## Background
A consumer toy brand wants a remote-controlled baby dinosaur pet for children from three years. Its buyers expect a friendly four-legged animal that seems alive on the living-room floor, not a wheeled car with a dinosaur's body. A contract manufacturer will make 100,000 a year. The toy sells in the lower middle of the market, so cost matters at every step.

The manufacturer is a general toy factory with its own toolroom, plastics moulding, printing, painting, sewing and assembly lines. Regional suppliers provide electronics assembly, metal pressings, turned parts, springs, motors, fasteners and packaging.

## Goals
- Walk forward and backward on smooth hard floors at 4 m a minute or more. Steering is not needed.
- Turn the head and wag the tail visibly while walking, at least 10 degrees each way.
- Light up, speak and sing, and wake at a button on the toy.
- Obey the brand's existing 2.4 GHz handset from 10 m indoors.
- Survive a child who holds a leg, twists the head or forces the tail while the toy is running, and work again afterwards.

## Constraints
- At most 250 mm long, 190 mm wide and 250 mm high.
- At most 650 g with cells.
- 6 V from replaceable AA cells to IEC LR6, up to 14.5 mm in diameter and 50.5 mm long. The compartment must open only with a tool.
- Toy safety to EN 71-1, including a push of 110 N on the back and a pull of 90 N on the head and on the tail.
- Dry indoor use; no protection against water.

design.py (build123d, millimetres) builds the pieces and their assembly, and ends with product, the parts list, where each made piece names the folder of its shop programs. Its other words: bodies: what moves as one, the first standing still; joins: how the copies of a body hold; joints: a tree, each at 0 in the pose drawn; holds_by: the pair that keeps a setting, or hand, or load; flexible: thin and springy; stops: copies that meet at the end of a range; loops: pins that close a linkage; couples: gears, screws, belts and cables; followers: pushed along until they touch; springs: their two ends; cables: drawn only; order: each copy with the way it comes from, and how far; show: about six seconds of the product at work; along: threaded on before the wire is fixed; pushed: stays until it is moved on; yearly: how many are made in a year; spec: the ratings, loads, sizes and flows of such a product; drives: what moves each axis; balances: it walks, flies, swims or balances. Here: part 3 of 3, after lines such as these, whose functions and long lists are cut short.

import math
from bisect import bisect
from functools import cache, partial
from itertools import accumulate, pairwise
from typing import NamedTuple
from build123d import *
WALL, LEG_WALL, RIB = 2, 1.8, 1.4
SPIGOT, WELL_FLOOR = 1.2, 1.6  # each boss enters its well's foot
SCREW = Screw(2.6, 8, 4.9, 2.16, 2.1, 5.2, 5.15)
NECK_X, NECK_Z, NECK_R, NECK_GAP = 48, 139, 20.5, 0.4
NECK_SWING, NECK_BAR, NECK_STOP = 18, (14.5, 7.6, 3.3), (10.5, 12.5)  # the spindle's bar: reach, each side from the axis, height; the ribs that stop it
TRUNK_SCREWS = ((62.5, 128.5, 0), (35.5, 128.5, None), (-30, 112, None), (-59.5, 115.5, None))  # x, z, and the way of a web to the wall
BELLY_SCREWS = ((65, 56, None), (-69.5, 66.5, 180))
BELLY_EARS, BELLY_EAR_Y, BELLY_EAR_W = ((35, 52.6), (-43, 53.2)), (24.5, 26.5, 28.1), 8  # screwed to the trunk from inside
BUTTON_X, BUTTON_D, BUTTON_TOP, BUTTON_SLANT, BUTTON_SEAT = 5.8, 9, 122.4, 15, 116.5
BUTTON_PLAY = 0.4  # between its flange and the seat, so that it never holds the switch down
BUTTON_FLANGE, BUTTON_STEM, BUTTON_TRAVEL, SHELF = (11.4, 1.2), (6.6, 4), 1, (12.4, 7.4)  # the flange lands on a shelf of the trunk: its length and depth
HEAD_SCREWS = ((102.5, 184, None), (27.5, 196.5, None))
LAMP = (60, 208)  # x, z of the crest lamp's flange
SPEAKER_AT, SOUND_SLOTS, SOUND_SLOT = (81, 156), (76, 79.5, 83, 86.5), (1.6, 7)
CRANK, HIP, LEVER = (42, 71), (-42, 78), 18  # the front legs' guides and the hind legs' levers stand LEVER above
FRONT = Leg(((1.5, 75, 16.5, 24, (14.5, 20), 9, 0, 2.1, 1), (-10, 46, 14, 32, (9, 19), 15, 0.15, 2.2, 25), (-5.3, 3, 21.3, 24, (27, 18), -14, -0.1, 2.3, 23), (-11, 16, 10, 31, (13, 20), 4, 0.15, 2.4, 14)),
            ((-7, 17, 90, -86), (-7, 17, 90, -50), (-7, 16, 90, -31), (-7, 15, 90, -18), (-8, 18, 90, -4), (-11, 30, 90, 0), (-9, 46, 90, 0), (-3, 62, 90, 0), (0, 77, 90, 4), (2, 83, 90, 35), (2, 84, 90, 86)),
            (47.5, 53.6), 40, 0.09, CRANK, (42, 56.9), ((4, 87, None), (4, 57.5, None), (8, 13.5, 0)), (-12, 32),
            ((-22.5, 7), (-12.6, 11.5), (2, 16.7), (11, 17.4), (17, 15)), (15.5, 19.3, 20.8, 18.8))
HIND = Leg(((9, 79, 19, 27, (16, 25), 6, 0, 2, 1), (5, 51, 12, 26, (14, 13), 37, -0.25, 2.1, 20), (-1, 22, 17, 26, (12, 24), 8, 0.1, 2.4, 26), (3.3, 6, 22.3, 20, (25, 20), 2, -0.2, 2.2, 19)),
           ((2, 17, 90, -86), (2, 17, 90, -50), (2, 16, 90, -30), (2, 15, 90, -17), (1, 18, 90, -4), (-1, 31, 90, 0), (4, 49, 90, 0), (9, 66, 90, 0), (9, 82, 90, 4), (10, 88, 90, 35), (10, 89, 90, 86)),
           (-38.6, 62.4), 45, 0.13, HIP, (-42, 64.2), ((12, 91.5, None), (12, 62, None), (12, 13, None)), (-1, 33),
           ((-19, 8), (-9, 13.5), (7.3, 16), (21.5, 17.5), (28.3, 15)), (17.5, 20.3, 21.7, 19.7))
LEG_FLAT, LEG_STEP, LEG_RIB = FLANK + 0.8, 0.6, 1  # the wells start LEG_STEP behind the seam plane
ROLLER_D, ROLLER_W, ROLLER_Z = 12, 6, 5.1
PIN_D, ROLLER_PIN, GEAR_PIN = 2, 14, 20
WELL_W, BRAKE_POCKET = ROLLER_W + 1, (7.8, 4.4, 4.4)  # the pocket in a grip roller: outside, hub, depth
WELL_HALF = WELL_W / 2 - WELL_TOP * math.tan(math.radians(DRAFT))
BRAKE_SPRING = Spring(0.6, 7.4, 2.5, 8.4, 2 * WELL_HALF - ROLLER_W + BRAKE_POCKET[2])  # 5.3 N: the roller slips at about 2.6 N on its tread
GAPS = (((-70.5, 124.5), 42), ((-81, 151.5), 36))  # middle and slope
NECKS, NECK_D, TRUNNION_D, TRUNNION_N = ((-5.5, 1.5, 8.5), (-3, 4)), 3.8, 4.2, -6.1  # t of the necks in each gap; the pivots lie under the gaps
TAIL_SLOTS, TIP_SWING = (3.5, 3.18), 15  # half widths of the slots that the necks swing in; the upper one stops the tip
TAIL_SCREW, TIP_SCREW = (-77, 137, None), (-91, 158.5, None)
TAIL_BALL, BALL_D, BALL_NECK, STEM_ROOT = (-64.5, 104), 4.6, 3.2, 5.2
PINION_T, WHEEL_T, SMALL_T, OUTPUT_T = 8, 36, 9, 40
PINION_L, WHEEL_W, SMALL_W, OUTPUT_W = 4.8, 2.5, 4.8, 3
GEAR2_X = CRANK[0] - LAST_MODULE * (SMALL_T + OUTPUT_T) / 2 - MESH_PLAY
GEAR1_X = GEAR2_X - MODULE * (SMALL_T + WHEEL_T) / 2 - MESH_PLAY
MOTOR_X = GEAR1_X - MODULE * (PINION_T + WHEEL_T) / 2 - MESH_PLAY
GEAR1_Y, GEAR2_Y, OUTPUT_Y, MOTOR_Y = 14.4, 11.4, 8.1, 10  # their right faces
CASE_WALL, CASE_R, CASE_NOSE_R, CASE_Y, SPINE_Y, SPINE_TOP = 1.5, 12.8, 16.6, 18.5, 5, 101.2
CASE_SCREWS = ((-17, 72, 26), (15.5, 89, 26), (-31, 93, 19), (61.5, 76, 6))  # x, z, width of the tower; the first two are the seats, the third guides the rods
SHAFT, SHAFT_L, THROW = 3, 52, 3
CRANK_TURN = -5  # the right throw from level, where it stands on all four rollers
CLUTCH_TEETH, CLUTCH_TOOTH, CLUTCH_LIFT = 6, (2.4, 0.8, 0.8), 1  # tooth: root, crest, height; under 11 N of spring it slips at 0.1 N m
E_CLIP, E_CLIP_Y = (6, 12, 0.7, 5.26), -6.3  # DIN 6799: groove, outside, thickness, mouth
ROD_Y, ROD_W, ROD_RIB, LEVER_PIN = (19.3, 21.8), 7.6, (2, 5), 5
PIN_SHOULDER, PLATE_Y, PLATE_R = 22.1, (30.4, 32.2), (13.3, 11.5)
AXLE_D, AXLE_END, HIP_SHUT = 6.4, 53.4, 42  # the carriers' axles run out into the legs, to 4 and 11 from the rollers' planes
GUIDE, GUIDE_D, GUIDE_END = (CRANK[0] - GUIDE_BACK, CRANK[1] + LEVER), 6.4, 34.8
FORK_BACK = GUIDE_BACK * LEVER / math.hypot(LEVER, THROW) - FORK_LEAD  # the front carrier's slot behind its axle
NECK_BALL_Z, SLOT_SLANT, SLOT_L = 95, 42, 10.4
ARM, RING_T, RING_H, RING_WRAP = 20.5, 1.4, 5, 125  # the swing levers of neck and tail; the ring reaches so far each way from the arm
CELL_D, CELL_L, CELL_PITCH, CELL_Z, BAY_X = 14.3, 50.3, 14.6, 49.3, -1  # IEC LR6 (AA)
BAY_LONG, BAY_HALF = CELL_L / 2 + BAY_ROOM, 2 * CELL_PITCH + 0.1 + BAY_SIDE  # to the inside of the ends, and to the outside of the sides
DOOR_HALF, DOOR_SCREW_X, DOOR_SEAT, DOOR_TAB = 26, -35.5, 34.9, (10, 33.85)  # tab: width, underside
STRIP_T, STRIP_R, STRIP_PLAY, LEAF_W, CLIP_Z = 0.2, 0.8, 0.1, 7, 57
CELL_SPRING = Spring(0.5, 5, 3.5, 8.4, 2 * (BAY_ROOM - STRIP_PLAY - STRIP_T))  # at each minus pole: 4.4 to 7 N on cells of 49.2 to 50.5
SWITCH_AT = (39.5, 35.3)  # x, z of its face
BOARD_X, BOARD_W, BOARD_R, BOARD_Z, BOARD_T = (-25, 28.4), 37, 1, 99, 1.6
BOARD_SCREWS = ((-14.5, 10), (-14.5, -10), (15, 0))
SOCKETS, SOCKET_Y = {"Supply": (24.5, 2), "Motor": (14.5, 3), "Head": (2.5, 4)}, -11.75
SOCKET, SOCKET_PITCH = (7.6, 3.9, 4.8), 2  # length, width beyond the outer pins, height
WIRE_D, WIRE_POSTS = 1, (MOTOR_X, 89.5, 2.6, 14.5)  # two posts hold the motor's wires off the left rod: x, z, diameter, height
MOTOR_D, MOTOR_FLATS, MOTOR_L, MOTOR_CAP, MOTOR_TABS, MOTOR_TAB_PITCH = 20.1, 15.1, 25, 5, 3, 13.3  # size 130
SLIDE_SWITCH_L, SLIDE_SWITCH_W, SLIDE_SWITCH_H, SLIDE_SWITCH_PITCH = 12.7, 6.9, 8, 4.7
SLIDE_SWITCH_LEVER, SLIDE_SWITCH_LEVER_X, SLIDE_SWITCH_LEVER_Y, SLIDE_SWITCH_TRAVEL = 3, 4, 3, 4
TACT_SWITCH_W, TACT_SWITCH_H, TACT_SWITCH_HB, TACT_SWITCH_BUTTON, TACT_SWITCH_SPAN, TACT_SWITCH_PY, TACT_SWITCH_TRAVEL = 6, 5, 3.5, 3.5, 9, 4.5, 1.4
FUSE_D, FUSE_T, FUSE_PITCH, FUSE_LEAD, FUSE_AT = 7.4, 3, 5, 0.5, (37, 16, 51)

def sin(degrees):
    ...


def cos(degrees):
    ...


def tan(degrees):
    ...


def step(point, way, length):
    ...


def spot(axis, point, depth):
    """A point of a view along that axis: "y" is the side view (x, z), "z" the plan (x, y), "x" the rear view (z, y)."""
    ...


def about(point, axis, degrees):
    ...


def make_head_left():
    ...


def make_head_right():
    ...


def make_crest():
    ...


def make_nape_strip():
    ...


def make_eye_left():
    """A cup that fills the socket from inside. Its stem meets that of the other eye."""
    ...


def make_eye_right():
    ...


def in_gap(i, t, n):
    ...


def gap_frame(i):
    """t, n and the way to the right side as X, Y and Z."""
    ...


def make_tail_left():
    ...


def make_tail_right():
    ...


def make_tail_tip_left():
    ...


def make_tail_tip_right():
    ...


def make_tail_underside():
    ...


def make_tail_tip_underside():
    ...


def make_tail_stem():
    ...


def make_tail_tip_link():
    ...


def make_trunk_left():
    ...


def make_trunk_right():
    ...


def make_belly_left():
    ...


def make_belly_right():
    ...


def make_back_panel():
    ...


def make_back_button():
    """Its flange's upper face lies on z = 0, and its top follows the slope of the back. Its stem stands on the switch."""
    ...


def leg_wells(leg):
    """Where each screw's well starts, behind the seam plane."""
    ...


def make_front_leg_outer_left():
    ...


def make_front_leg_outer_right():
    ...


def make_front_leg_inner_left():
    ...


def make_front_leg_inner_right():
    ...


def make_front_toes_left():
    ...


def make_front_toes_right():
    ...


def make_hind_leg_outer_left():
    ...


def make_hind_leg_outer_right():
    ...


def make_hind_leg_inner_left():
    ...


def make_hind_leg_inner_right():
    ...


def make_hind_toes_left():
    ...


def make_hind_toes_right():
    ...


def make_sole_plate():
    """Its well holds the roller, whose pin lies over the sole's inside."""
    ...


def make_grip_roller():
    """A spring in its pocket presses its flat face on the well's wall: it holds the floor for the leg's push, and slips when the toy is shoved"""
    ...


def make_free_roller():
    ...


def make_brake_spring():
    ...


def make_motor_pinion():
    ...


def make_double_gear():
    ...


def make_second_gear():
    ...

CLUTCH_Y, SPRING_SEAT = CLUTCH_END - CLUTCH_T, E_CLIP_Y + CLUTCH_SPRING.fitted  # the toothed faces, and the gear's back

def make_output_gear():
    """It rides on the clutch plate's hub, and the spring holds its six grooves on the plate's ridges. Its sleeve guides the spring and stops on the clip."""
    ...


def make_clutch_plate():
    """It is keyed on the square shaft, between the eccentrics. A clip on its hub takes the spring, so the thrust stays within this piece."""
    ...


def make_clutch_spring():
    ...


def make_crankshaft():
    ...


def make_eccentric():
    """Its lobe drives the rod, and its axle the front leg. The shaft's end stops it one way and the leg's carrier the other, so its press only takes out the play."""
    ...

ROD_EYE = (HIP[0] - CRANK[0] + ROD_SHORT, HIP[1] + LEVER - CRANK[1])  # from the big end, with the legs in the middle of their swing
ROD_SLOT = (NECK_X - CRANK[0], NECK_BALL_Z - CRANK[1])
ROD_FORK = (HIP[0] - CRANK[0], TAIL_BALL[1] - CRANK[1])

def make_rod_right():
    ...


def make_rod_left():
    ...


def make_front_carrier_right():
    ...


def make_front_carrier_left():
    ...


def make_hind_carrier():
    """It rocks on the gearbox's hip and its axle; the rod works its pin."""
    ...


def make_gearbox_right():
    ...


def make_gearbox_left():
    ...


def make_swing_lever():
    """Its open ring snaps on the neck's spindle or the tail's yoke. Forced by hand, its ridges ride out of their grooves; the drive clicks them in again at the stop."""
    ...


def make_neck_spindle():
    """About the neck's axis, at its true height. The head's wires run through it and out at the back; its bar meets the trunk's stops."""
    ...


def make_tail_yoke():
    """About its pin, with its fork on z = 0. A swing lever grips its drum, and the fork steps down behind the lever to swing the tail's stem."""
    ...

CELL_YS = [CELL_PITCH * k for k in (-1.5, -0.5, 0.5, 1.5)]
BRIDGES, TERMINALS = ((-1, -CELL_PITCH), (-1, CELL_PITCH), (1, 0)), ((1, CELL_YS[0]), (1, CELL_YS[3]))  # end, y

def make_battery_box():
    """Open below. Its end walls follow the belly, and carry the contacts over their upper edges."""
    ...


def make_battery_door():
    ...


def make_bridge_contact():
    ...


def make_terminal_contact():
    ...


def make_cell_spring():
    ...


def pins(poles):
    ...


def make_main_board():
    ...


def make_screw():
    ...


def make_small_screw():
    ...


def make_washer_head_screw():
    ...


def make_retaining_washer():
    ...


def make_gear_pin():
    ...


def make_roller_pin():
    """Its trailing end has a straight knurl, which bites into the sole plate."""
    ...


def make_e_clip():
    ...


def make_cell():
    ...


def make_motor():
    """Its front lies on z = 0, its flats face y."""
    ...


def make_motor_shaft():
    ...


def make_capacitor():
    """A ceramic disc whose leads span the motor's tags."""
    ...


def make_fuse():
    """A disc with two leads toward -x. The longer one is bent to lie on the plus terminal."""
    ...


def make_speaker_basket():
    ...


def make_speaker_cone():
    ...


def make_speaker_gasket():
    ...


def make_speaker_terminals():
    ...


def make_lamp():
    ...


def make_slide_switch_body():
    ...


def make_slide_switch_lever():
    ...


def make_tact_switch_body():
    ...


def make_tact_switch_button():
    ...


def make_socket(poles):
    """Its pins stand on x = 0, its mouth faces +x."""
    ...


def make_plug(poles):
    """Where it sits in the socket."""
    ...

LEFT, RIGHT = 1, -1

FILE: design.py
X, Y, Z = (1, 0, 0), (0, 1, 0), (0, 0, 1)


def outward(side, at, y=0):
    """Z points out of that side, and Y up."""
    return Pos(at[0], side * y, at[1]) * Rot(0, 0, 90 + 90 * side) * Rot(90, 0, 0)


def bearing(a, b):
    return math.degrees(math.atan2(b[1] - a[1], b[0] - a[0]))


def linkage(throw):
    """For an eccentric that stands at that angle: its middle, and the places of front leg, rod and hind leg."""
    lobe, rod_length = step(CRANK, throw, THROW), math.hypot(*ROD_EYE)
    span = math.dist(HIP, lobe)
    lever = bearing(HIP, lobe) + math.degrees(math.acos((LEVER**2 + span**2 - rod_length**2) / (2 * LEVER * span)))
    on_lobe = [Pos(lobe[0] - CRANK[0], 0, lobe[1] - CRANK[1]) * about(spot("y", CRANK, 0), Y, turn)
               for turn in (math.degrees(math.acos(-FORK_BACK / math.dist(lobe, GUIDE))) - bearing(lobe, GUIDE), bearing((0, 0), ROD_EYE) - bearing(lobe, step(HIP, lever, LEVER)))]
    return lobe, *on_lobe, about(spot("y", HIP, 0), Y, 90 - lever)


def point(place, at):
    return list((place * Pos(at)).position)


def way_of(place, way):
    return list(Vector(point(place, way)) - place.position)


def arm_angle(rod_place, slot, slant, axis_x):
    """How far a ball in a rod's slot has turned its arm forward."""
    at, along = Vector(point(rod_place, (CRANK[0] + slot[0], 0, CRANK[1] + slot[1]))), Vector(way_of(rod_place, (cos(slant), 0, sin(slant))))
    return math.degrees(math.asin((at.X + (CRANK[1] + slot[1] - at.Z) * along.X / along.Z - axis_x) / ARM))


def tail_angle(yoke):
    """How far the yoke's fork has swung the tail."""
    root = (gap_frame(0).inverse() * Pos(spot("y", TAIL_BALL, 0))).position.Y - TRUNNION_N
    turn = 0
    for _ in range(4):
        turn = math.degrees(math.asin((HIP[0] - TAIL_BALL[0] - root * (1 - cos(turn)) * sin(GAPS[0][1])) * tan(yoke) / root))
    return turn


def tail_pivot(i):
    return spot("y", in_gap(i, NECKS[i][0] + 5, TRUNNION_N), 0), (cos(GAPS[i][1]), 0, sin(GAPS[i][1]))


LOBE, FRONT_AT, ROD_AT, HIND_AT = ({LEFT: left, RIGHT: right} for left, right in zip(linkage(180 + CRANK_TURN), linkage(CRANK_TURN)))
GEAR2_TURN = -CRANK_TURN * OUTPUT_T / SMALL_T
GEAR1_TURN = -GEAR2_TURN * WHEEL_T / SMALL_T
PINION_TURN = -GEAR1_TURN * WHEEL_T / PINION_T
HEAD_TURN, YOKE_TURN = -arm_angle(ROD_AT[LEFT], ROD_SLOT, SLOT_SLANT, NECK_X), arm_angle(ROD_AT[RIGHT], ROD_FORK, 90, HIP[0])
TAIL_TURN = tail_angle(YOKE_TURN)
HEAD_AT, TAIL_AT = about((NECK_X, 0, 0), Z, HEAD_TURN), about(*tail_pivot(0), TAIL_TURN)
TIP_AT, YOKE_AT = TAIL_AT * about(*tail_pivot(1), -TIP_SWING), Pos(HIP[0], 0, TAIL_BALL[1]) * Rot(0, 0, YOKE_TURN)
LEGS = [(leg, side, (FRONT_AT if leg is FRONT else HIND_AT)[side]) for leg in (FRONT, HIND) for side in (LEFT, RIGHT)]
SHELL_AT = [pose * Pos(leg.foot[0], side * leg.foot[1]) * Rot(0, 0, side * (leg.pull - 90)) for leg, side, pose in LEGS]
FOOT_AT = [pose * Pos(leg.roller[0], side * leg.roller[1]) for leg, side, pose in LEGS]
SEAT = SPIGOT + WELL_FLOOR
MOTOR_AT, SPEAKER_PLACE = outward(RIGHT, (MOTOR_X, CRANK[1]), MOTOR_Y) * Rot(0, 0, 90), HEAD_AT * Plane(spot("y", SPEAKER_AT, 0), Y, (0, 0, -1)).location
SWITCH_PLACE, TACT_AT = Plane(spot("y", step(SWITCH_AT, 90, SLIDE_SWITCH_H), 0), Y, (0, 0, -1)).location, Pos(BUTTON_X, 0, BOARD_Z + BOARD_T) * Rot(0, 0, 90)
AXLE = Pos(0, 0, ROLLER_Z) * Rot(90, 0, 0)


def contact_at(end, y):
    return Pos(BAY_X + end * BAY_LONG, y, CLIP_Z) * Rot(0, 0, 90 + 90 * end)


# Each cell's axis runs from the leg of a contact at its minus pole, through the spring, to its plus pole
CELL_AT = [Plane((BAY_X + end * (BAY_LONG - STRIP_PLAY - STRIP_T), y, CELL_Z), z_dir=(-end, 0, 0)).location for end, y in zip((1, -1, 1, -1), CELL_YS)]
SOCKET_AT = {name: Pos(x, SOCKET_Y, BOARD_Z + BOARD_T) * Rot(0, 0, -90) for name, (x, _) in SOCKETS.items()}
GRIP_AT = [place * AXLE * Rot(90 + 90 * side, 0, 0) * Pos(0, 0, ROLLER_W / 2 - WELL_HALF) for place, side in zip(FOOT_AT[2:], (LEFT, RIGHT))]
BRAKE_AT = [place * Pos(0, 0, ROLLER_W / 2 - BRAKE_POCKET[2]) for place in GRIP_AT]


if __name__ == "__main__":
    long_screw, short_screw, cell, eccentric = make_screw(), make_small_screw(), make_cell(), make_eccentric()
    hind_carrier, swing_lever, washer_head_screw, brake_spring, cell_spring = make_hind_carrier(), make_swing_lever(), make_washer_head_screw(), make_brake_spring(), make_cell_spring()
    sole_plate, grip_roller, free_roller, roller_pin, gear_pin = make_sole_plate(), make_grip_roller(), make_free_roller(), make_roller_pin(), make_gear_pin()
    bridge_contact, terminal_contact = make_bridge_contact(), make_terminal_contact()
    assembly = Compound(children=[
        Location() * make_trunk_left(),  # Trunk left-1
        Location() * make_trunk_right(),  # Trunk right-1
        Location() * make_belly_left(),  # Belly left-1
        Location() * make_belly_right(),  # Belly right-1
        Location() * make_back_panel(),  # Back panel-1
        Pos(BUTTON_X, 0, BUTTON_SEAT - BUTTON_PLAY) * make_back_button(),  # Back button-1
        *[outward(RIGHT, at, SEAT) * long_screw for at in (*TRUNK_SCREWS, *BELLY_SCREWS)],  # Trunk screw
        *[outward(-side, at, -BELLY_EAR_Y[1]) * long_screw for side in (LEFT, RIGHT) for at in BELLY_EARS],  # Belly screw
        HEAD_AT * make_head_left(),  # Head left-1
        HEAD_AT * make_head_right(),  # Head right-1
        HEAD_AT * make_crest(),  # Crest-1
        HEAD_AT * make_nape_strip(),  # Nape strip-1

        HEAD_AT * make_eye_left(),  # Eye left-1
        HEAD_AT * make_eye_right(),  # Eye right-1
        *[HEAD_AT * outward(RIGHT, at, SEAT) * long_screw for at in HEAD_SCREWS],  # Head screw
        HEAD_AT * Pos(NECK_X, 0, 0) * make_neck_spindle(),  # Neck spindle-1
        HEAD_AT * Pos(spot("y", LAMP, 0)) * make_lamp(),  # Crest lamp-1
        SPEAKER_PLACE * make_speaker_basket(),  # Speaker basket-1
        SPEAKER_PLACE * make_speaker_cone(),  # Speaker cone-1
        SPEAKER_PLACE * make_speaker_gasket(),  # Speaker gasket-1
        SPEAKER_PLACE * make_speaker_terminals(),  # Speaker terminals-1
        TAIL_AT * make_tail_left(),  # Tail left-1
        TAIL_AT * make_tail_right(),  # Tail right-1
        TAIL_AT * make_tail_underside(),  # Tail underside-1
        TAIL_AT * gap_frame(0) * make_tail_stem(),  # Tail stem-1
        TIP_AT * make_tail_tip_left(),  # Tail tip left-1
        TIP_AT * make_tail_tip_right(),  # Tail tip right-1
        TIP_AT * make_tail_tip_underside(),  # Tail tip underside-1
        TIP_AT * gap_frame(1) * make_tail_tip_link(),  # Tail tip link-1
        *[place * outward(RIGHT, at, SEAT) * short_screw for place, at in ((TAIL_AT, TAIL_SCREW), (TIP_AT, TIP_SCREW))],  # Tail screw
        SHELL_AT[0] * make_front_leg_outer_left(),  # Front leg outer left-1
        SHELL_AT[0] * make_front_leg_inner_left(),  # Front leg inner left-1
        SHELL_AT[0] * make_front_toes_left(),  # Front toes left-1
        SHELL_AT[1] * make_front_leg_outer_right(),  # Front leg outer right-1
        SHELL_AT[1] * make_front_leg_inner_right(),  # Front leg inner right-1
        SHELL_AT[1] * make_front_toes_right(),  # Front toes right-1
        SHELL_AT[2] * make_hind_leg_outer_left(),  # Hind leg outer left-1
        SHELL_AT[2] * make_hind_leg_inner_left(),  # Hind leg inner left-1
        SHELL_AT[2] * make_hind_toes_left(),  # Hind toes left-1
        SHELL_AT[3] * make_hind_leg_outer_right(),  # Hind leg outer right-1
        SHELL_AT[3] * make_hind_leg_inner_right(),  # Hind leg inner right-1
        SHELL_AT[3] * make_hind_toes_right(),  # Hind toes right-1
        *[place * outward(-side, at, SEAT - y) * long_screw for (leg, side, _), place in zip(LEGS, SHELL_AT) for at, y in leg_wells(leg)],  # Leg screw
        *[place * sole_plate for place in FOOT_AT],  # Sole plate
        *[place * AXLE * Pos(0, 0, -ROLLER_PIN / 2) * roller_pin for place in FOOT_AT],  # Roller pin
        *[place * AXLE * free_roller for place in FOOT_AT[:2]],  # Free roller
        *[place * grip_roller for place in GRIP_AT],  # Grip roller
        *[place * brake_spring for place in BRAKE_AT],  # Brake spring
        FRONT_AT[LEFT] * outward(RIGHT, CRANK) * make_front_carrier_left(),  # Front leg carrier left-1
        FRONT_AT[RIGHT] * outward(RIGHT, CRANK) * make_front_carrier_right(),  # Front leg carrier right-1
        *[HIND_AT[side] * outward(side, HIP) * hind_carrier for side in (LEFT, RIGHT)],  # Hind leg carrier
        *[pose * outward(side, leg.hub, AXLE_END) * washer_head_screw for leg, side, pose in LEGS],  # Carrier screw
        outward(RIGHT, (0, 0)) * make_gearbox_left(),  # Gearbox left-1
        outward(RIGHT, (0, 0)) * make_gearbox_right(),  # Gearbox right-1
        *[outward(RIGHT, at, SEAT) * long_screw for at in CASE_SCREWS],  # Gearbox screw
        MOTOR_AT * make_motor(),  # Motor-1
        MOTOR_AT * make_motor_shaft(),  # Motor shaft-1
        MOTOR_AT * Pos(0, 0, -MOTOR_L - MOTOR_TABS + 0.7) * make_capacitor(),  # Suppression capacitor-1
        outward(RIGHT, (MOTOR_X, CRANK[1]), GEAR1_Y - WHEEL_W) * Rot(0, 0, PINION_TURN) * make_motor_pinion(),  # Motor pinion-1
        outward(RIGHT, (GEAR1_X, CRANK[1]), GEAR1_Y) * Rot(0, 0, GEAR1_TURN) * make_double_gear(),  # Double gear-1
        outward(RIGHT, (GEAR2_X, CRANK[1]), GEAR2_Y) * Rot(0, 0, GEAR2_TURN) * make_second_gear(),  # Second gear-1
        *[outward(RIGHT, (x, CRANK[1]), CASE_Y - CASE_WALL + 0.5 - GEAR_PIN) * gear_pin for x in (GEAR1_X, GEAR2_X)],  # Gear pin
        outward(RIGHT, CRANK) * Rot(0, 0, CRANK_TURN) * make_output_gear(),  # Output gear-1
        outward(RIGHT, CRANK) * Rot(0, 0, CRANK_TURN) * make_clutch_plate(),  # Clutch plate-1
        outward(RIGHT, CRANK, E_CLIP_Y) * make_clutch_spring(),  # Clutch spring-1
        outward(RIGHT, CRANK, E_CLIP_Y - E_CLIP[2]) * make_e_clip(),  # E-clip-1
        outward(RIGHT, CRANK) * Rot(0, 0, CRANK_TURN) * make_crankshaft(),  # Crankshaft-1
        *[outward(side, CRANK) * Rot(0, 0, -side * CRANK_TURN) * eccentric for side in (LEFT, RIGHT)],  # Eccentric
        ROD_AT[LEFT] * outward(RIGHT, CRANK) * make_rod_left(),  # Connecting rod left-1
        ROD_AT[RIGHT] * outward(RIGHT, CRANK) * make_rod_right(),  # Connecting rod right-1
        YOKE_AT * make_tail_yoke(),  # Tail yoke-1
        *[place * swing_lever for place in (HEAD_AT * Pos(NECK_X, 0, NECK_BALL_Z), YOKE_AT * Rot(0, 0, 180))],  # Swing lever
        Location() * make_battery_box(),  # Battery box-1
        Location() * make_battery_door(),  # Battery door-1
        Pos(DOOR_SCREW_X, 0, DOOR_SEAT) * Rot(180, 0, 0) * long_screw,  # Captive door screw-1
        Pos(DOOR_SCREW_X, 0, DOOR_SEAT + RIB) * make_retaining_washer(),  # Retaining washer-1
        *[contact_at(*at) * bridge_contact for at in BRIDGES],  # Bridge contact
        *[contact_at(*at) * terminal_contact for at in TERMINALS],  # Terminal contact
        *[place * cell_spring for place in CELL_AT],  # Cell spring
        *[place * Pos(0, 0, CELL_SPRING.fitted) * cell for place in CELL_AT],  # Cell
        Pos(FUSE_AT) * make_fuse(),  # Cell fuse-1
        SWITCH_PLACE * make_slide_switch_body(),  # Power switch-1
        SWITCH_PLACE * make_slide_switch_lever(),  # Power switch lever-1
        Pos(0, 0, BOARD_Z) * make_main_board(),  # Main board-1
        *[Pos(*at, BOARD_Z) * Rot(180, 0, 0) * long_screw for at in BOARD_SCREWS],  # Board screw
        TACT_AT * make_tact_switch_body(),  # Tactile switch-1
        TACT_AT * make_tact_switch_button(),  # Tactile switch button-1
        SOCKET_AT["Supply"] * make_socket(SOCKETS["Supply"][1]),  # Supply socket-1
        SOCKET_AT["Supply"] * make_plug(SOCKETS["Supply"][1]),  # Supply plug-1
        SOCKET_AT["Motor"] * make_socket(SOCKETS["Motor"][1]),  # Motor socket-1
        SOCKET_AT["Motor"] * make_plug(SOCKETS["Motor"][1]),  # Motor plug-1
        SOCKET_AT["Head"] * make_socket(SOCKETS["Head"][1]),  # Head socket-1
        SOCKET_AT["Head"] * make_plug(SOCKETS["Head"][1]),  # Head plug-1
    ])


# ---- The product
def copies(name, *numbers):
    return [f"{name}-{n}" for n in numbers]


def put(names, way=None, travel=40, **more):
    step_ = {"put": [names] if isinstance(names, str) else names, **more}
    return {**step_, "from": list(way), "travel": travel} if way else step_


def made(name, material, finish):
    return {name: {"folder": name.lower().replace(" ", "_"), "material": material, "finish": finish}}


def bought(name, what, material, finish, grams, **more):
    return {name: {"bought": what, "material": material, "finish": finish, "grams": grams, **more}}


def wire(colour, *points):
    """Each point is x, y, z on the frame, or with a fourth item on the head as it looks straight ahead."""
    spots = [Vector(point(HEAD_AT, p[:3]) if p[3:] else p) for p in points]
    ways = [(spots[min(i + 1, len(spots) - 1)] - spots[max(i - 1, 0)]).normalized() for i in range(len(spots))]
    return {"d": WIRE_D, "finish": f"{colour} plastic", "through": [["head" if p[3:] else "frame", list(at), list(way)] for p, at, way in zip(points, spots, ways)]}


def to_plug(socket, pole):
    """The last stretch of a wire: out from under the board, and round into its plug."""
    x, poles = SOCKETS[socket]
    x, y, z, r = x + pins(poles)[pole], SOCKET_Y - 9.6, BOARD_Z + BOARD_T + SOCKET[2] / 2, 3.6
    return (x, y + 4, z - 2 * r), *((x, *step((y, z - r), way, r)) for way in range(270, 89, -45)), (x, y + 1.4, z)


def round_the_nose(y):
    return [(x, y, z) for x, z in (step(CRANK, way, CASE_NOSE_R + 2) for way in (-65, -30, 5, 40, 70))]


def down_the_neck(x, pole):
    """Through the spindle, and back under the board."""
    y, lane, turn = 2.1 - 1.4 * pole, -3.2 - 1.2 * pole, SOCKETS["Head"][0] + pins(4)[pole]
    return ((x, y, 156, "head"), (x, y, 140, "head"), (x, y, 116, "head"), (x - 3, y, 107, "head"), (38, 1.2 * y, 103), (33.5, 1.2 * y - 2, 99), (28, lane, 96), (19, lane, 95.8),
            (turn + 6, lane, 95.8), (turn + 1.5, lane - 1.8, 95.8), (turn, lane - 6, 95.8), *to_plug("Head", pole))


LIME, YELLOW, GREEN, WHITE, GREY, NAVY = (f"#{colour} plastic" for colour in ("a9e312", "ffd400", "0f6b45", "f1f3f7", "2e3033", "14243a"))
POM = "acetal (POM)"
SIDES = {LEFT: "left", RIGHT: "right"}
LEG_NAMES = [f"{'front' if leg is FRONT else 'hind'} {SIDES[side]}" for leg, side, _ in LEGS]
LEG_SHELLS = [[f"{'Front' if leg is FRONT else 'Hind'} {part} {SIDES[side]}" for part in ("leg inner", "toes", "leg outer")] for leg, side, _ in LEGS]
CARRIERS = [*(f"Front leg carrier {name}-1" for name in SIDES.values()), *copies("Hind leg carrier", 1, 2)]
ROLLERS = [*copies("Free roller", 1, 2), *copies("Grip roller", 1, 2)]
MINUS_CONTACTS = ["Terminal contact-1", *copies("Bridge contact", 1, 3, 2)]  # cell by cell
NECK_RANGE = [round(end - HEAD_TURN, 2) for end in (-NECK_SWING, NECK_SWING)]
SPEAKER_PARTS = ["Speaker basket-1", "Speaker cone-1", "Speaker gasket-1", "Speaker terminals-1"]
MOTOR_NAME, SPEAKER_NAME = "small brushed DC motor 130, 6 V, 12500 rpm, knurled shaft", "small loudspeaker 28 x 5, 8 ohm, 0.5 W"
SWITCH_NAME, TACT_NAME = "slide switch SPDT, 12.7 x 6.9, 4 mm travel, lever 3, 3 A", "tactile switch 6 x 6 x 5, surface mount, rubber plunger, 1.6 N, closes at 0.6 mm of its 1.4 mm travel"
FROM_RIGHT, UP, DOWN = (0, -1, 0), Z, (0, 0, -1)
HEAD_RIGHT, TAIL_RIGHT, TIP_RIGHT = (way_of(place, FROM_RIGHT) for place in (HEAD_AT, TAIL_AT, TIP_AT))
ROD_MIDDLE = sum(ROD_Y) / 2


def leg_steps(i):
    (_, side, _), (inner, toes, outer) = LEGS[i], LEG_SHELLS[i]
    out = way_of(SHELL_AT[i], (0, side, 0))
    brake = [{"group": f"{LEG_NAMES[i]} brake", "steps": [put(ROLLERS[i]), put(f"Brake spring-{i - 1}", way_of(GRIP_AT[i - 2], Z), 10)]}] if LEGS[i][0] is HIND else []
    wheel = f"@{LEG_NAMES[i]} brake" if brake else ROLLERS[i]
    return [*brake, {"group": f"{LEG_NAMES[i]} foot", "steps": [put(f"Sole plate-{i + 1}"), put(wheel, way_of(FOOT_AT[i], DOWN), 15), put(f"Roller pin-{i + 1}", Y, 16)]},
            {"group": f"{LEG_NAMES[i]} leg", "steps": [put(f"{inner}-1"), put(f"@{LEG_NAMES[i]} foot", out), put(f"{outer}-1", out), put(f"{toes}-1", out),
                                                     put(copies("Leg screw", 3 * i + 1, 3 * i + 2, 3 * i + 3), [-v for v in out])]}]


def side_steps(side):
    """A trunk half with its belly half."""
    name, inside, first = SIDES[side], (0, -side, 0), 1 if side == LEFT else 3
    return {"group": f"{name} side", "steps": [put(f"Trunk {name}-1"), put(f"Belly {name}-1", inside, 50), put(copies("Belly screw", first, first + 1), inside)]}


def link_steps(side):
    """A rod, and the two carriers that keep it on the gearbox."""
    out, first = (0, side, 0), 0 if side == LEFT else 1
    return [put(f"Connecting rod {SIDES[side]}-1", out), put(CARRIERS[first::2], out), put(copies("Carrier screw", first + 1, first + 3), out, 15)]


def coil_ends(copy, place, spring, first, second):
    return {"copy": copy, "from": [first, list(place.position)], "to": [second, point(place, (0, 0, spring.fitted))]}


product = {
    "name": "Walking baby dinosaur, radio-controlled toy robot",
    "yearly": 100000,
    "pieces": {name: entry for piece in (
        *(made(f"{name} {side}", "ABS", finish) for name, finish in (
            ("Trunk", LIME), ("Belly", YELLOW), ("Head", LIME), ("Eye", NAVY), ("Tail", LIME), ("Tail tip", LIME), ("Front leg outer", LIME), ("Front leg inner", LIME),
            ("Front toes", WHITE), ("Hind leg outer", LIME), ("Hind leg inner", LIME), ("Hind toes", WHITE), ("Gearbox", GREY)) for side in SIDES.values()),
        *(made(name, "ABS", GREEN.replace(" ", " translucent ")) for name in ("Back panel", "Crest")),  # the lamps shine through them
        made("Nape strip", "ABS", GREEN),
        *(made(name, "ABS", YELLOW) for name in ("Tail underside", "Tail tip underside", "Battery box", "Battery door")),
        made("Back button", "ABS", LIME),
        *(made(name, POM, LIME) for name in ("Tail stem", "Tail tip link", "Neck spindle")),
        *(made(name, POM, GREY) for name in ("Sole plate", "Free roller")),
        made("Grip roller", "TPE", "black rubber"),
        *(made(name, POM, WHITE) for name in ("Motor pinion", "Double gear", "Second gear", "Output gear", "Connecting rod left", "Connecting rod right",
                                              "Front leg carrier left", "Front leg carrier right", "Hind leg carrier", "Tail yoke", "Swing lever")),
        *(made(name, "PA6", WHITE) for name in ("Clutch plate", "Eccentric")),  # acetal runs on them; gears, clutch, journals, lobes and axles get silicone grease
        made("Crankshaft", "steel C45", "steel"),
        *(made(name, "spring steel", "steel") for name in ("Clutch spring", "Brake spring")),
        made("Cell spring", "spring steel", "nickel"),
        *({name: {**made(name, "stainless spring steel 301", "nickel")[name], "flexible": True}} for name in ("Bridge contact", "Terminal contact")),
        made("Main board", "FR4", "green"),
        *({f"{name} screw": {"bought": "TAPPING 2.6x8"}} for name in ("Trunk", "Belly", "Head", "Leg", "Gearbox", "Board", "Captive door")),
        {"Tail screw": {"bought": "TAPPING 2.2x6.5"}, "Gear pin": {"bought": "ISO2338 2x20"}, "E-clip": {"bought": "DIN6799 6"}, "Cell": {"bought": "CELL AA"}, "Crest lamp": {"bought": "LED 5"}},
        bought("Carrier screw", "washer head tapping screw 2.6 x 8, flange 7", "steel", "zinc steel", 0.55, threads=[{"male": True, "d": SCREW.d, "pitch": -1.17, "from": [0, 0, 0], "to": [0, 0, -SCREW.length]}]),
        bought("Cell fuse", "resettable fuse, radial leads, 1.1 A hold, 16 V", "epoxy", "#d9a520 paint", 0.3),
        bought("Roller pin", "knurled steel pin 2 x 14", "steel", "steel", 0.35),
        bought("Retaining washer", "nylon retaining washer for a 2.6 screw", "PA6", WHITE, 0.01),
        bought("Motor", MOTOR_NAME, "steel", "zinc steel", 16.6),
        bought("Motor shaft", MOTOR_NAME, "steel", "steel", 0.27),
        bought("Suppression capacitor", "ceramic disc capacitor 100 nF 50 V", "ceramic", "#c9822b paint", 0.1),
        bought("Speaker basket", SPEAKER_NAME, "zinc steel", "zinc steel", 5.2),
        bought("Speaker cone", SPEAKER_NAME, "paper or polyester film", "black", 0.16, flexible=True),
        bought("Speaker gasket", SPEAKER_NAME, "grey board", "grey", 0.08),
        bought("Speaker terminals", SPEAKER_NAME, "epoxy board with solder pads", "green", 0.03),
        bought("Power switch", SWITCH_NAME, "zinc steel", "zinc steel", 1.54),
        bought("Power switch lever", SWITCH_NAME, "pom", "black plastic", 0.3),
        bought("Tactile switch", TACT_NAME, "pa6", "black plastic", 0.25),
        bought("Tactile switch button", TACT_NAME, "silicone", "grey plastic", 0.034),
        *(bought(f"{name} socket", f"JST PH connector socket S{poles}B-PH-K, {poles} pins, 2 A", "PA6", WHITE, 0.1 * poles) for name, (_, poles) in SOCKETS.items()),
        *(bought(f"{name} plug", f"JST PH connector plug PHR-{poles} with crimp contacts, 2 A", "PA6", WHITE, 0.075 * poles) for name, (_, poles) in SOCKETS.items()),
    ) for name, entry in piece.items()},
    "bodies": {
        "frame": [],
        "crank": ["Crankshaft-1", "Clutch plate-1", "Clutch spring-1", "E-clip-1", *copies("Eccentric", 1, 2), *copies("Carrier screw", 1, 2)],
        "output gear": ["Output gear-1"],
        "second gear": ["Second gear-1"],
        "first gear": ["Double gear-1"],
        "rotor": ["Motor shaft-1", "Motor pinion-1"],
        **{f"{name} rod": [f"Connecting rod {name}-1"] for name in SIDES.values()},
        **{f"{name} leg": [*(f"{shell}-1" for shell in LEG_SHELLS[i]), CARRIERS[i], f"Sole plate-{i + 1}", f"Roller pin-{i + 1}",
                           *copies("Leg screw", 3 * i + 1, 3 * i + 2, 3 * i + 3), *([f"Brake spring-{i - 1}"] if LEGS[i][0] is HIND else [])] for i, name in enumerate(LEG_NAMES)},
        **{f"{name} roller": [ROLLERS[i]] for i, name in enumerate(LEG_NAMES)},
        "head": ["Head left-1", "Head right-1", "Crest-1", "Nape strip-1", "Eye left-1", "Eye right-1", "Neck spindle-1", "Swing lever-1", "Crest lamp-1", *SPEAKER_PARTS, *copies("Head screw", 1, 2)],
        "yoke": ["Tail yoke-1", "Swing lever-2"],
        "tail": ["Tail left-1", "Tail right-1", "Tail underside-1", "Tail stem-1", "Tail screw-1"],
        "tail tip": ["Tail tip left-1", "Tail tip right-1", "Tail tip underside-1", "Tail tip link-1", "Tail screw-2"],
        "button": ["Back button-1"],
        "plunger": ["Tactile switch button-1"],
        "switch lever": ["Power switch lever-1"],
    },
    "joins": [
        ["Motor pinion-1", "Motor shaft-1", "press"], ["Crest lamp-1", "Crest-1", "glue"], ["Suppression capacitor-1", "Motor-1", "solder"], ["Tactile switch-1", "Main board-1", "solder"],
        *([name, "Crankshaft-1", "press"] for name in copies("Eccentric", 1, 2)),
        *([f"Roller pin-{n}", f"Sole plate-{n}", "press"] for n in (1, 2, 3, 4)),
        *([name, "Battery box-1", "snap"] for name in (*copies("Bridge contact", 1, 2, 3), *copies("Terminal contact", 1, 2))),
        *([f"Cell spring-{n}", name, "solder"] for n, name in enumerate(MINUS_CONTACTS, 1)), ["Cell fuse-1", "Terminal contact-2", "solder"],
        *([carrier, f"{shells[0]}-1", "snap"] for carrier, shells in zip(CARRIERS, LEG_SHELLS)),
        ["Swing lever-1", "Neck spindle-1", "snap"], ["Swing lever-2", "Tail yoke-1", "snap"],
        *([f"{name} socket-1", "Main board-1", "solder"] for name in SOCKETS),
        *([f"{name} plug-1", f"{name} socket-1", "press"] for name in SOCKETS),  # held by their friction lock, and pulled by hand
    ],
    "joints": [
        *({"name": name, "type": "hinge", "on": "frame", "moves": name, "at": [x, -y, CRANK[1]], "axis": Y}
          for name, x, y in (("crank", CRANK[0], 0), ("second gear", GEAR2_X, GEAR2_Y - 2), ("first gear", GEAR1_X, GEAR1_Y - 2), ("rotor", MOTOR_X, MOTOR_Y))),
        *({"name": f"{name} shoulder", "type": "hinge", "on": "crank", "moves": f"front {name} leg", "at": list(spot("y", LOBE[side], side * LEG_FLAT)), "axis": Y} for side, name in SIDES.items()),
        *({"name": f"{name} rod", "type": "hinge", "on": "crank", "moves": f"{name} rod", "at": list(spot("y", LOBE[side], side * ROD_MIDDLE)), "axis": Y} for side, name in SIDES.items()),
        *({"name": f"{name} hip", "type": "hinge", "on": "frame", "moves": f"hind {name} leg", "at": list(spot("y", HIP, side * LEG_FLAT)), "axis": Y} for side, name in SIDES.items()),
        {"name": "neck", "type": "hinge", "on": "frame", "moves": "head", "at": [NECK_X, 0, NECK_Z - 1], "axis": Z, "range": NECK_RANGE},
        {"name": "yoke", "type": "hinge", "on": "frame", "moves": "yoke", "at": [HIP[0], 0, 97], "axis": Z},
        {"name": "tail", "type": "hinge", "on": "frame", "moves": "tail", "at": list(tail_pivot(0)[0]), "axis": tail_pivot(0)[1]},
        {"name": "tail tip", "type": "hinge", "on": "tail", "moves": "tail tip", "at": point(TAIL_AT, tail_pivot(1)[0]), "axis": way_of(TAIL_AT, tail_pivot(1)[1]), "range": [0, 2 * TIP_SWING]},
        *({"name": f"{name} roller", "type": "hinge", "on": f"{name} leg", "moves": f"{name} roller", "at": list((FOOT_AT[i] * AXLE).position), "axis": Y,
           **({"holds_by": [ROLLERS[i], f"Sole plate-{i + 1}"]} if LEGS[i][0] is HIND else {})} for i, name in enumerate(LEG_NAMES)),
        # When it has lifted, the gear also turns on the plate's hub
        {"name": "clutch", "type": "slide", "on": "crank", "moves": "output gear", "at": list(spot("y", CRANK, 0)), "axis": Y, "range": [0, CLUTCH_LIFT]},
        {"name": "button", "type": "slide", "on": "frame", "moves": "button", "at": [BUTTON_X, 0, BUTTON_SEAT], "axis": DOWN, "range": [0, BUTTON_TRAVEL]},
        {"name": "plunger", "type": "slide", "on": "frame", "moves": "plunger", "at": point(TACT_AT, (0, 0, TACT_SWITCH_HB)), "axis": DOWN, "range": [0, TACT_SWITCH_TRAVEL]},
        {"name": "power switch", "type": "slide", "on": "frame", "moves": "switch lever", "at": list(spot("y", SWITCH_AT, 0)), "axis": Y, "range": [0, SLIDE_SWITCH_TRAVEL]},
    ],
    "stops": [
        {"joint": "tail tip", "at": 0, "between": ["Tail tip link-1", "Tail left-1"]},
        {"joint": "tail tip", "at": 2 * TIP_SWING, "between": ["Tail tip link-1", "Tail right-1"]},
        *({"joint": "neck", "at": end, "between": ["Neck spindle-1", "Trunk left-1"]} for end in NECK_RANGE),
        {"joint": "button", "at": BUTTON_TRAVEL, "between": ["Back button-1", "Trunk left-1"]},
        {"joint": "clutch", "at": 0, "between": ["Output gear-1", "Clutch plate-1"]},
        {"joint": "clutch", "at": CLUTCH_LIFT, "between": ["Output gear-1", "E-clip-1"]},
    ],
    "springs": [
        {"copy": "Clutch spring-1", "from": ["crank", list(spot("y", CRANK, -E_CLIP_Y))], "to": ["output gear", list(spot("y", CRANK, -SPRING_SEAT))]},
        *(coil_ends(f"Brake spring-{n}", place, BRAKE_SPRING, f"{name} roller", f"{name} leg") for n, place, name in zip((1, 2), BRAKE_AT, LEG_NAMES[2:])),
        *(coil_ends(f"Cell spring-{n}", place, CELL_SPRING, "frame", "frame") for n, place in enumerate(CELL_AT, 1)),
    ],
    "loops": [
        *({"between": [f"front {name} leg", "frame"], "type": "slot", "at": list(spot("y", GUIDE, side * sum(PLATE_Y) / 2)), "axis": Y, "along": way_of(FRONT_AT[side], Z)} for side, name in SIDES.items()),
        *({"between": [f"{name} rod", f"hind {name} leg"], "at": point(HIND_AT[side], spot("y", step(HIP, 90, LEVER), side * ROD_MIDDLE)), "axis": Y} for side, name in SIDES.items()),
    ],
    "followers": [
        {"joint": "plunger", "between": ["Tactile switch button-1", "Back button-1"], "toward": -1},
        {"joint": "neck", "between": ["Swing lever-1", "Connecting rod left-1"], "pushed": True},
        {"joint": "yoke", "between": ["Swing lever-2", "Connecting rod right-1"], "pushed": True},
        {"joint": "tail", "between": ["Tail stem-1", "Tail yoke-1"], "pushed": True},
    ],
    "couples": [
        {"follows": "second gear", "drive": "crank", "ratio": -OUTPUT_T / SMALL_T, "between": ["Second gear-1", "Output gear-1"]},
        {"follows": "first gear", "drive": "second gear", "ratio": -WHEEL_T / SMALL_T, "between": ["Double gear-1", "Second gear-1"]},
        {"follows": "rotor", "drive": "first gear", "ratio": -WHEEL_T / PINION_T, "between": ["Motor pinion-1", "Double gear-1"]},
    ],
    # 0.7 mN m at best efficiency, through 80 to 1 and three stages of 0.9. The clutch sets the peak, at half of what stalls the motor.
    "drives": [{"joint": "crank", "by": ["Motor-1", "Motor shaft-1"], "rated": 0.04, "peak": 0.1, "speed": 600}],
    "balances": True,
    # Supply: four AA cells in series, 6 V, 1.3 A at most, through a resettable fuse of 1.1 A on the plus terminal and the slide switch (the only hard stop) to the 2-pole socket.
    # The board's low-dropout regulator gives 3.3 V from 3.7 V up: 60 mA to controller, receiver, sound memory, button and both lamps, and 250 mA at the peaks of sound to the amplifier.
    # Motor (6 V, 0.27 A walking, 0.77 to 1 A stalled): H-bridge behind a resettable fuse of its own, which holds 0.35 A and trips at 0.7; 3-pole socket.
    # Speaker (8 ohm, 0.5 W): amplifier. Crest lamp (10 mA): controller. Their four wires run through the neck spindle to the 4-pole socket. Apart from the springs on the hind rollers there are no brakes, and no encoders or sensors.
    # The wires are soldered to their tags and tacked with hot melt beside them; solder and glue aren't drawn
    "cables": [
        wire("red", (31.6, 13.4, 51), (32.6, 9, 51.2), (36.5, 4, 51.3), (39.3, 0.6, 49), (39.5, 0, 46)),
        wire("red", (39.5, -4.7, 46), (40.5, -5.2, 49.5), (44.5, -8, 52.2), *round_the_nose(-10.5), (41, -10.7, 92.5), (33, -10.7, 95.6), (27.3, -12.6, 95.8), *to_plug("Supply", 1)),
        wire("black", (29.5, CELL_YS[0], 50.3), (33, -20.8, 50.6), (42, -15.5, 51.8), *round_the_nose(-12.5), (41, -12.5, 91.8), (31, -12.3, 94.3), (25.2, -13.6, 94.8), *to_plug("Supply", 0)),
        wire("blue", (MOTOR_X, 17.5, 77.8), (MOTOR_X, 17.2, 82.5), (MOTOR_X, 14, 86), (MOTOR_X, 11.4, 89.5), (MOTOR_X + 1, 8.5, 93.4), (7, 3.5, 94.5), (11.5, -3, 94.4), (12.5, -11, 94.6), *to_plug("Motor", 0)),
        wire("white", (MOTOR_X + 0.8, 17.5, 64.4), (MOTOR_X + 2.9, 17.5, 69), (MOTOR_X + 2.9, 17.5, 78), (MOTOR_X + 1.6, 17.4, 83.5), (MOTOR_X, 15.6, 86.6), (MOTOR_X, 13.2, 89.8),
             (MOTOR_X + 1.6, 10.3, 93.4), (9, 5.5, 94.5), (15, -2.5, 94.4), (16.5, -11, 94.6), *to_plug("Motor", 2)),
        *(wire("green", (LAMP[0] + 1.25 * side, 0, LAMP[1] - 3.8, "head"), (LAMP[0] + side, 0.5, 197, "head"), (50, 1.4 + 0.7 * side, 175, "head"), *down_the_neck(47.5, pole)) for pole, side in ((0, 1), (1, -1))),
        *(wire("yellow", (72.1, 1.35 * side, 159.8, "head"), (71, 1.3 * side, 164, "head"), (64, side - 1, 168, "head"), (54, side - 1.6, 165, "head"), *down_the_neck(49.5, pole)) for pole, side in ((2, 1), (3, -1))),
    ],
    "order": [
        *(step_ for i in range(4) for step_ in leg_steps(i)),
        side_steps(LEFT),
        side_steps(RIGHT),
        {"group": "tip", "steps": [put("Tail tip left-1"), *(put(name, TIP_RIGHT, 25) for name in ("Tail tip link-1", "Tail tip underside-1", "Tail tip right-1", "Tail screw-2"))]},
        {"group": "tail", "steps": [put("Tail left-1"), put("Tail underside-1", TAIL_RIGHT, 35), put("@tip", TIP_RIGHT, 35)]},
        {"group": "motor", "steps": [put(["Motor-1", "Motor shaft-1"]), put("Motor pinion-1", FROM_RIGHT, 10), put("Suppression capacitor-1", Y, 10)]},
        {"group": "clutch", "steps": [put("Clutch plate-1"), put("Output gear-1", Y, 20), put("Clutch spring-1", Y, 20), put("E-clip-1", (-1, 0, 0), 12)]},
        {"group": "crank", "steps": [put("Eccentric-2"), put("Crankshaft-1", Y, 25)]},
        {"group": "yoke", "steps": [put("Tail yoke-1"), put("Swing lever-2", way_of(YOKE_AT, FROM_RIGHT), 20)]},
        {"group": "spindle", "steps": [put("Neck spindle-1"), put("Swing lever-1", way_of(HEAD_AT, Y), 20)]},
        {"group": "drive", "steps": [  # with its rods and carriers it holds together, and is run before it goes in
            put("Gearbox right-1"), put("@crank", FROM_RIGHT, 55), put(copies("Gear pin", 1, 2), Y, 25), put("Double gear-1", Y, 25), put("Second gear-1", Y, 25), put("@motor", Y, 30), put("@clutch", Y, 45),
            put("Gearbox left-1", Y, 45), put(copies("Gearbox screw", 1, 2, 3, 4), FROM_RIGHT), put("Eccentric-1", Y, 25), put("@yoke", UP, 15), *link_steps(LEFT), *link_steps(RIGHT)]},
        {"group": "crest", "steps": [put("Crest-1"), put("Crest lamp-1", DOWN, 15)]},
        {"group": "right cheek", "steps": [put("Head right-1"), put("Eye right-1", [-v for v in HEAD_RIGHT], 35)]},
        {"group": "head", "steps": [put("Head left-1"), *(put(name, HEAD_RIGHT, 45) for name in ("Eye left-1", "@crest", "Nape strip-1", SPEAKER_PARTS, "@spindle", "@right cheek", copies("Head screw", 1, 2)))]},
        *({"group": f"minus contact {n}", "steps": [put(name), put(f"Cell spring-{n}", way_of(place, Z), 10)]} for n, (name, place) in enumerate(zip(MINUS_CONTACTS, CELL_AT), 1)),
        {"group": "battery box", "steps": [put("Battery box-1"), *(put(f"@minus contact {n}", UP, 15) for n in (1, 2, 3, 4)), put("Terminal contact-2", UP, 15), put("Cell fuse-1", X, 10)]},
        {"group": "board", "steps": [put("Main board-1"), put(["Tactile switch-1", "Tactile switch button-1"], UP, 10), put([f"{name} socket-1" for name in SOCKETS], UP, 10)]},
        {"group": "back", "steps": [put("Back panel-1"), put("Back button-1", DOWN, 25), put("@board", DOWN, 20), put(copies("Board screw", 1, 2, 3), DOWN, 15)]},
        {"group": "door", "steps": [put("Battery door-1"), put("Retaining washer-1", UP, 10)]},
        put("@left side"),
        put("@battery box", FROM_RIGHT, 70),
        put(["Power switch-1", "Power switch lever-1"], FROM_RIGHT, 20),
        put("@drive", FROM_RIGHT, 100),
        put("Tail stem-1", turn={"at": point(TAIL_AT, spot("y", TAIL_BALL, 0)), "axis": X, "angle": 28}, path=[[0, 0, 4.5], [0, -70, 0]]),  # its ball goes into the fork, and it is laid over into its bearings
        put("@head", path=[[0, -12, 0], [0, 0, 5], [0, -70, 0]]),
        put("@back", FROM_RIGHT, 70),
        put([f"{name} plug-1" for name in SOCKETS], FROM_RIGHT, 45),
        put("@right side", FROM_RIGHT, 70),
        put(copies("Trunk screw", 1, 2, 3, 4, 5, 6), FROM_RIGHT, 45),
        *(put(f"@{name} leg", (0, side, 0), 25) for name, (_, side, _) in zip(LEG_NAMES, LEGS)),
        put("@tail", path=[way_of(TAIL_AT, (0, TRUNNION_D / 2 + 0.4, 0)), way_of(TAIL_AT, (-25 * sin(GAPS[0][1]), 0, 25 * cos(GAPS[0][1])))]),
        *(put(name, TAIL_RIGHT, 35) for name in ("Tail right-1", "Tail screw-1")),
        *(put(f"Cell-{n}", (0, way * sin(42), -cos(42)), 35) for n, way in ((1, 1), (4, -1))),
        put(copies("Cell", 2, 3), DOWN, 30),
        put("@door", (-cos(35), 0, -sin(35)), 25, turn={"at": [BAY_X + BAY_LONG + 1, 0, DOOR_TAB[1] - 1], "axis": Y, "angle": -14}),
        put("Captive door screw-1", DOWN, 15),  # it is put through door and washer beforehand, and only driven now
    ],
    "show": [
        {"move": {"button": BUTTON_TRAVEL}, "seconds": 0.3},
        {"move": {"button": 0}, "light": True, "seconds": 0.3},
        {"move": {"crank": 1080}, "seconds": 3, "steady": True},
        {"move": {"crank": 900, "tail tip": 2 * TIP_SWING}, "seconds": 0.6, "steady": True},
        {"move": {"crank": 720, "tail tip": 0}, "seconds": 0.6, "steady": True},
        {"move": {"crank": 540, "tail tip": 2 * TIP_SWING}, "seconds": 0.6, "steady": True},
        {"move": {"crank": 360, "tail tip": 0}, "seconds": 0.6, "steady": True},
    ],
    "spec": {
        "size": [216, 166, 226], "grams": 520, "volts": 6,
        # The toy tests of EN 71-1: a push of 110 N on the back, and a pull of 90 N on head and tail
        "loads": [{"on": "Back panel-1", "newtons": 110, "way": DOWN}, {"on": "Head left-1", "newtons": 90, "way": UP},
                  {"on": "Tail left-1", "newtons": 90, "way": way_of(TAIL_AT, (-sin(GAPS[0][1]), 0, cos(GAPS[0][1])))}],
    },
}
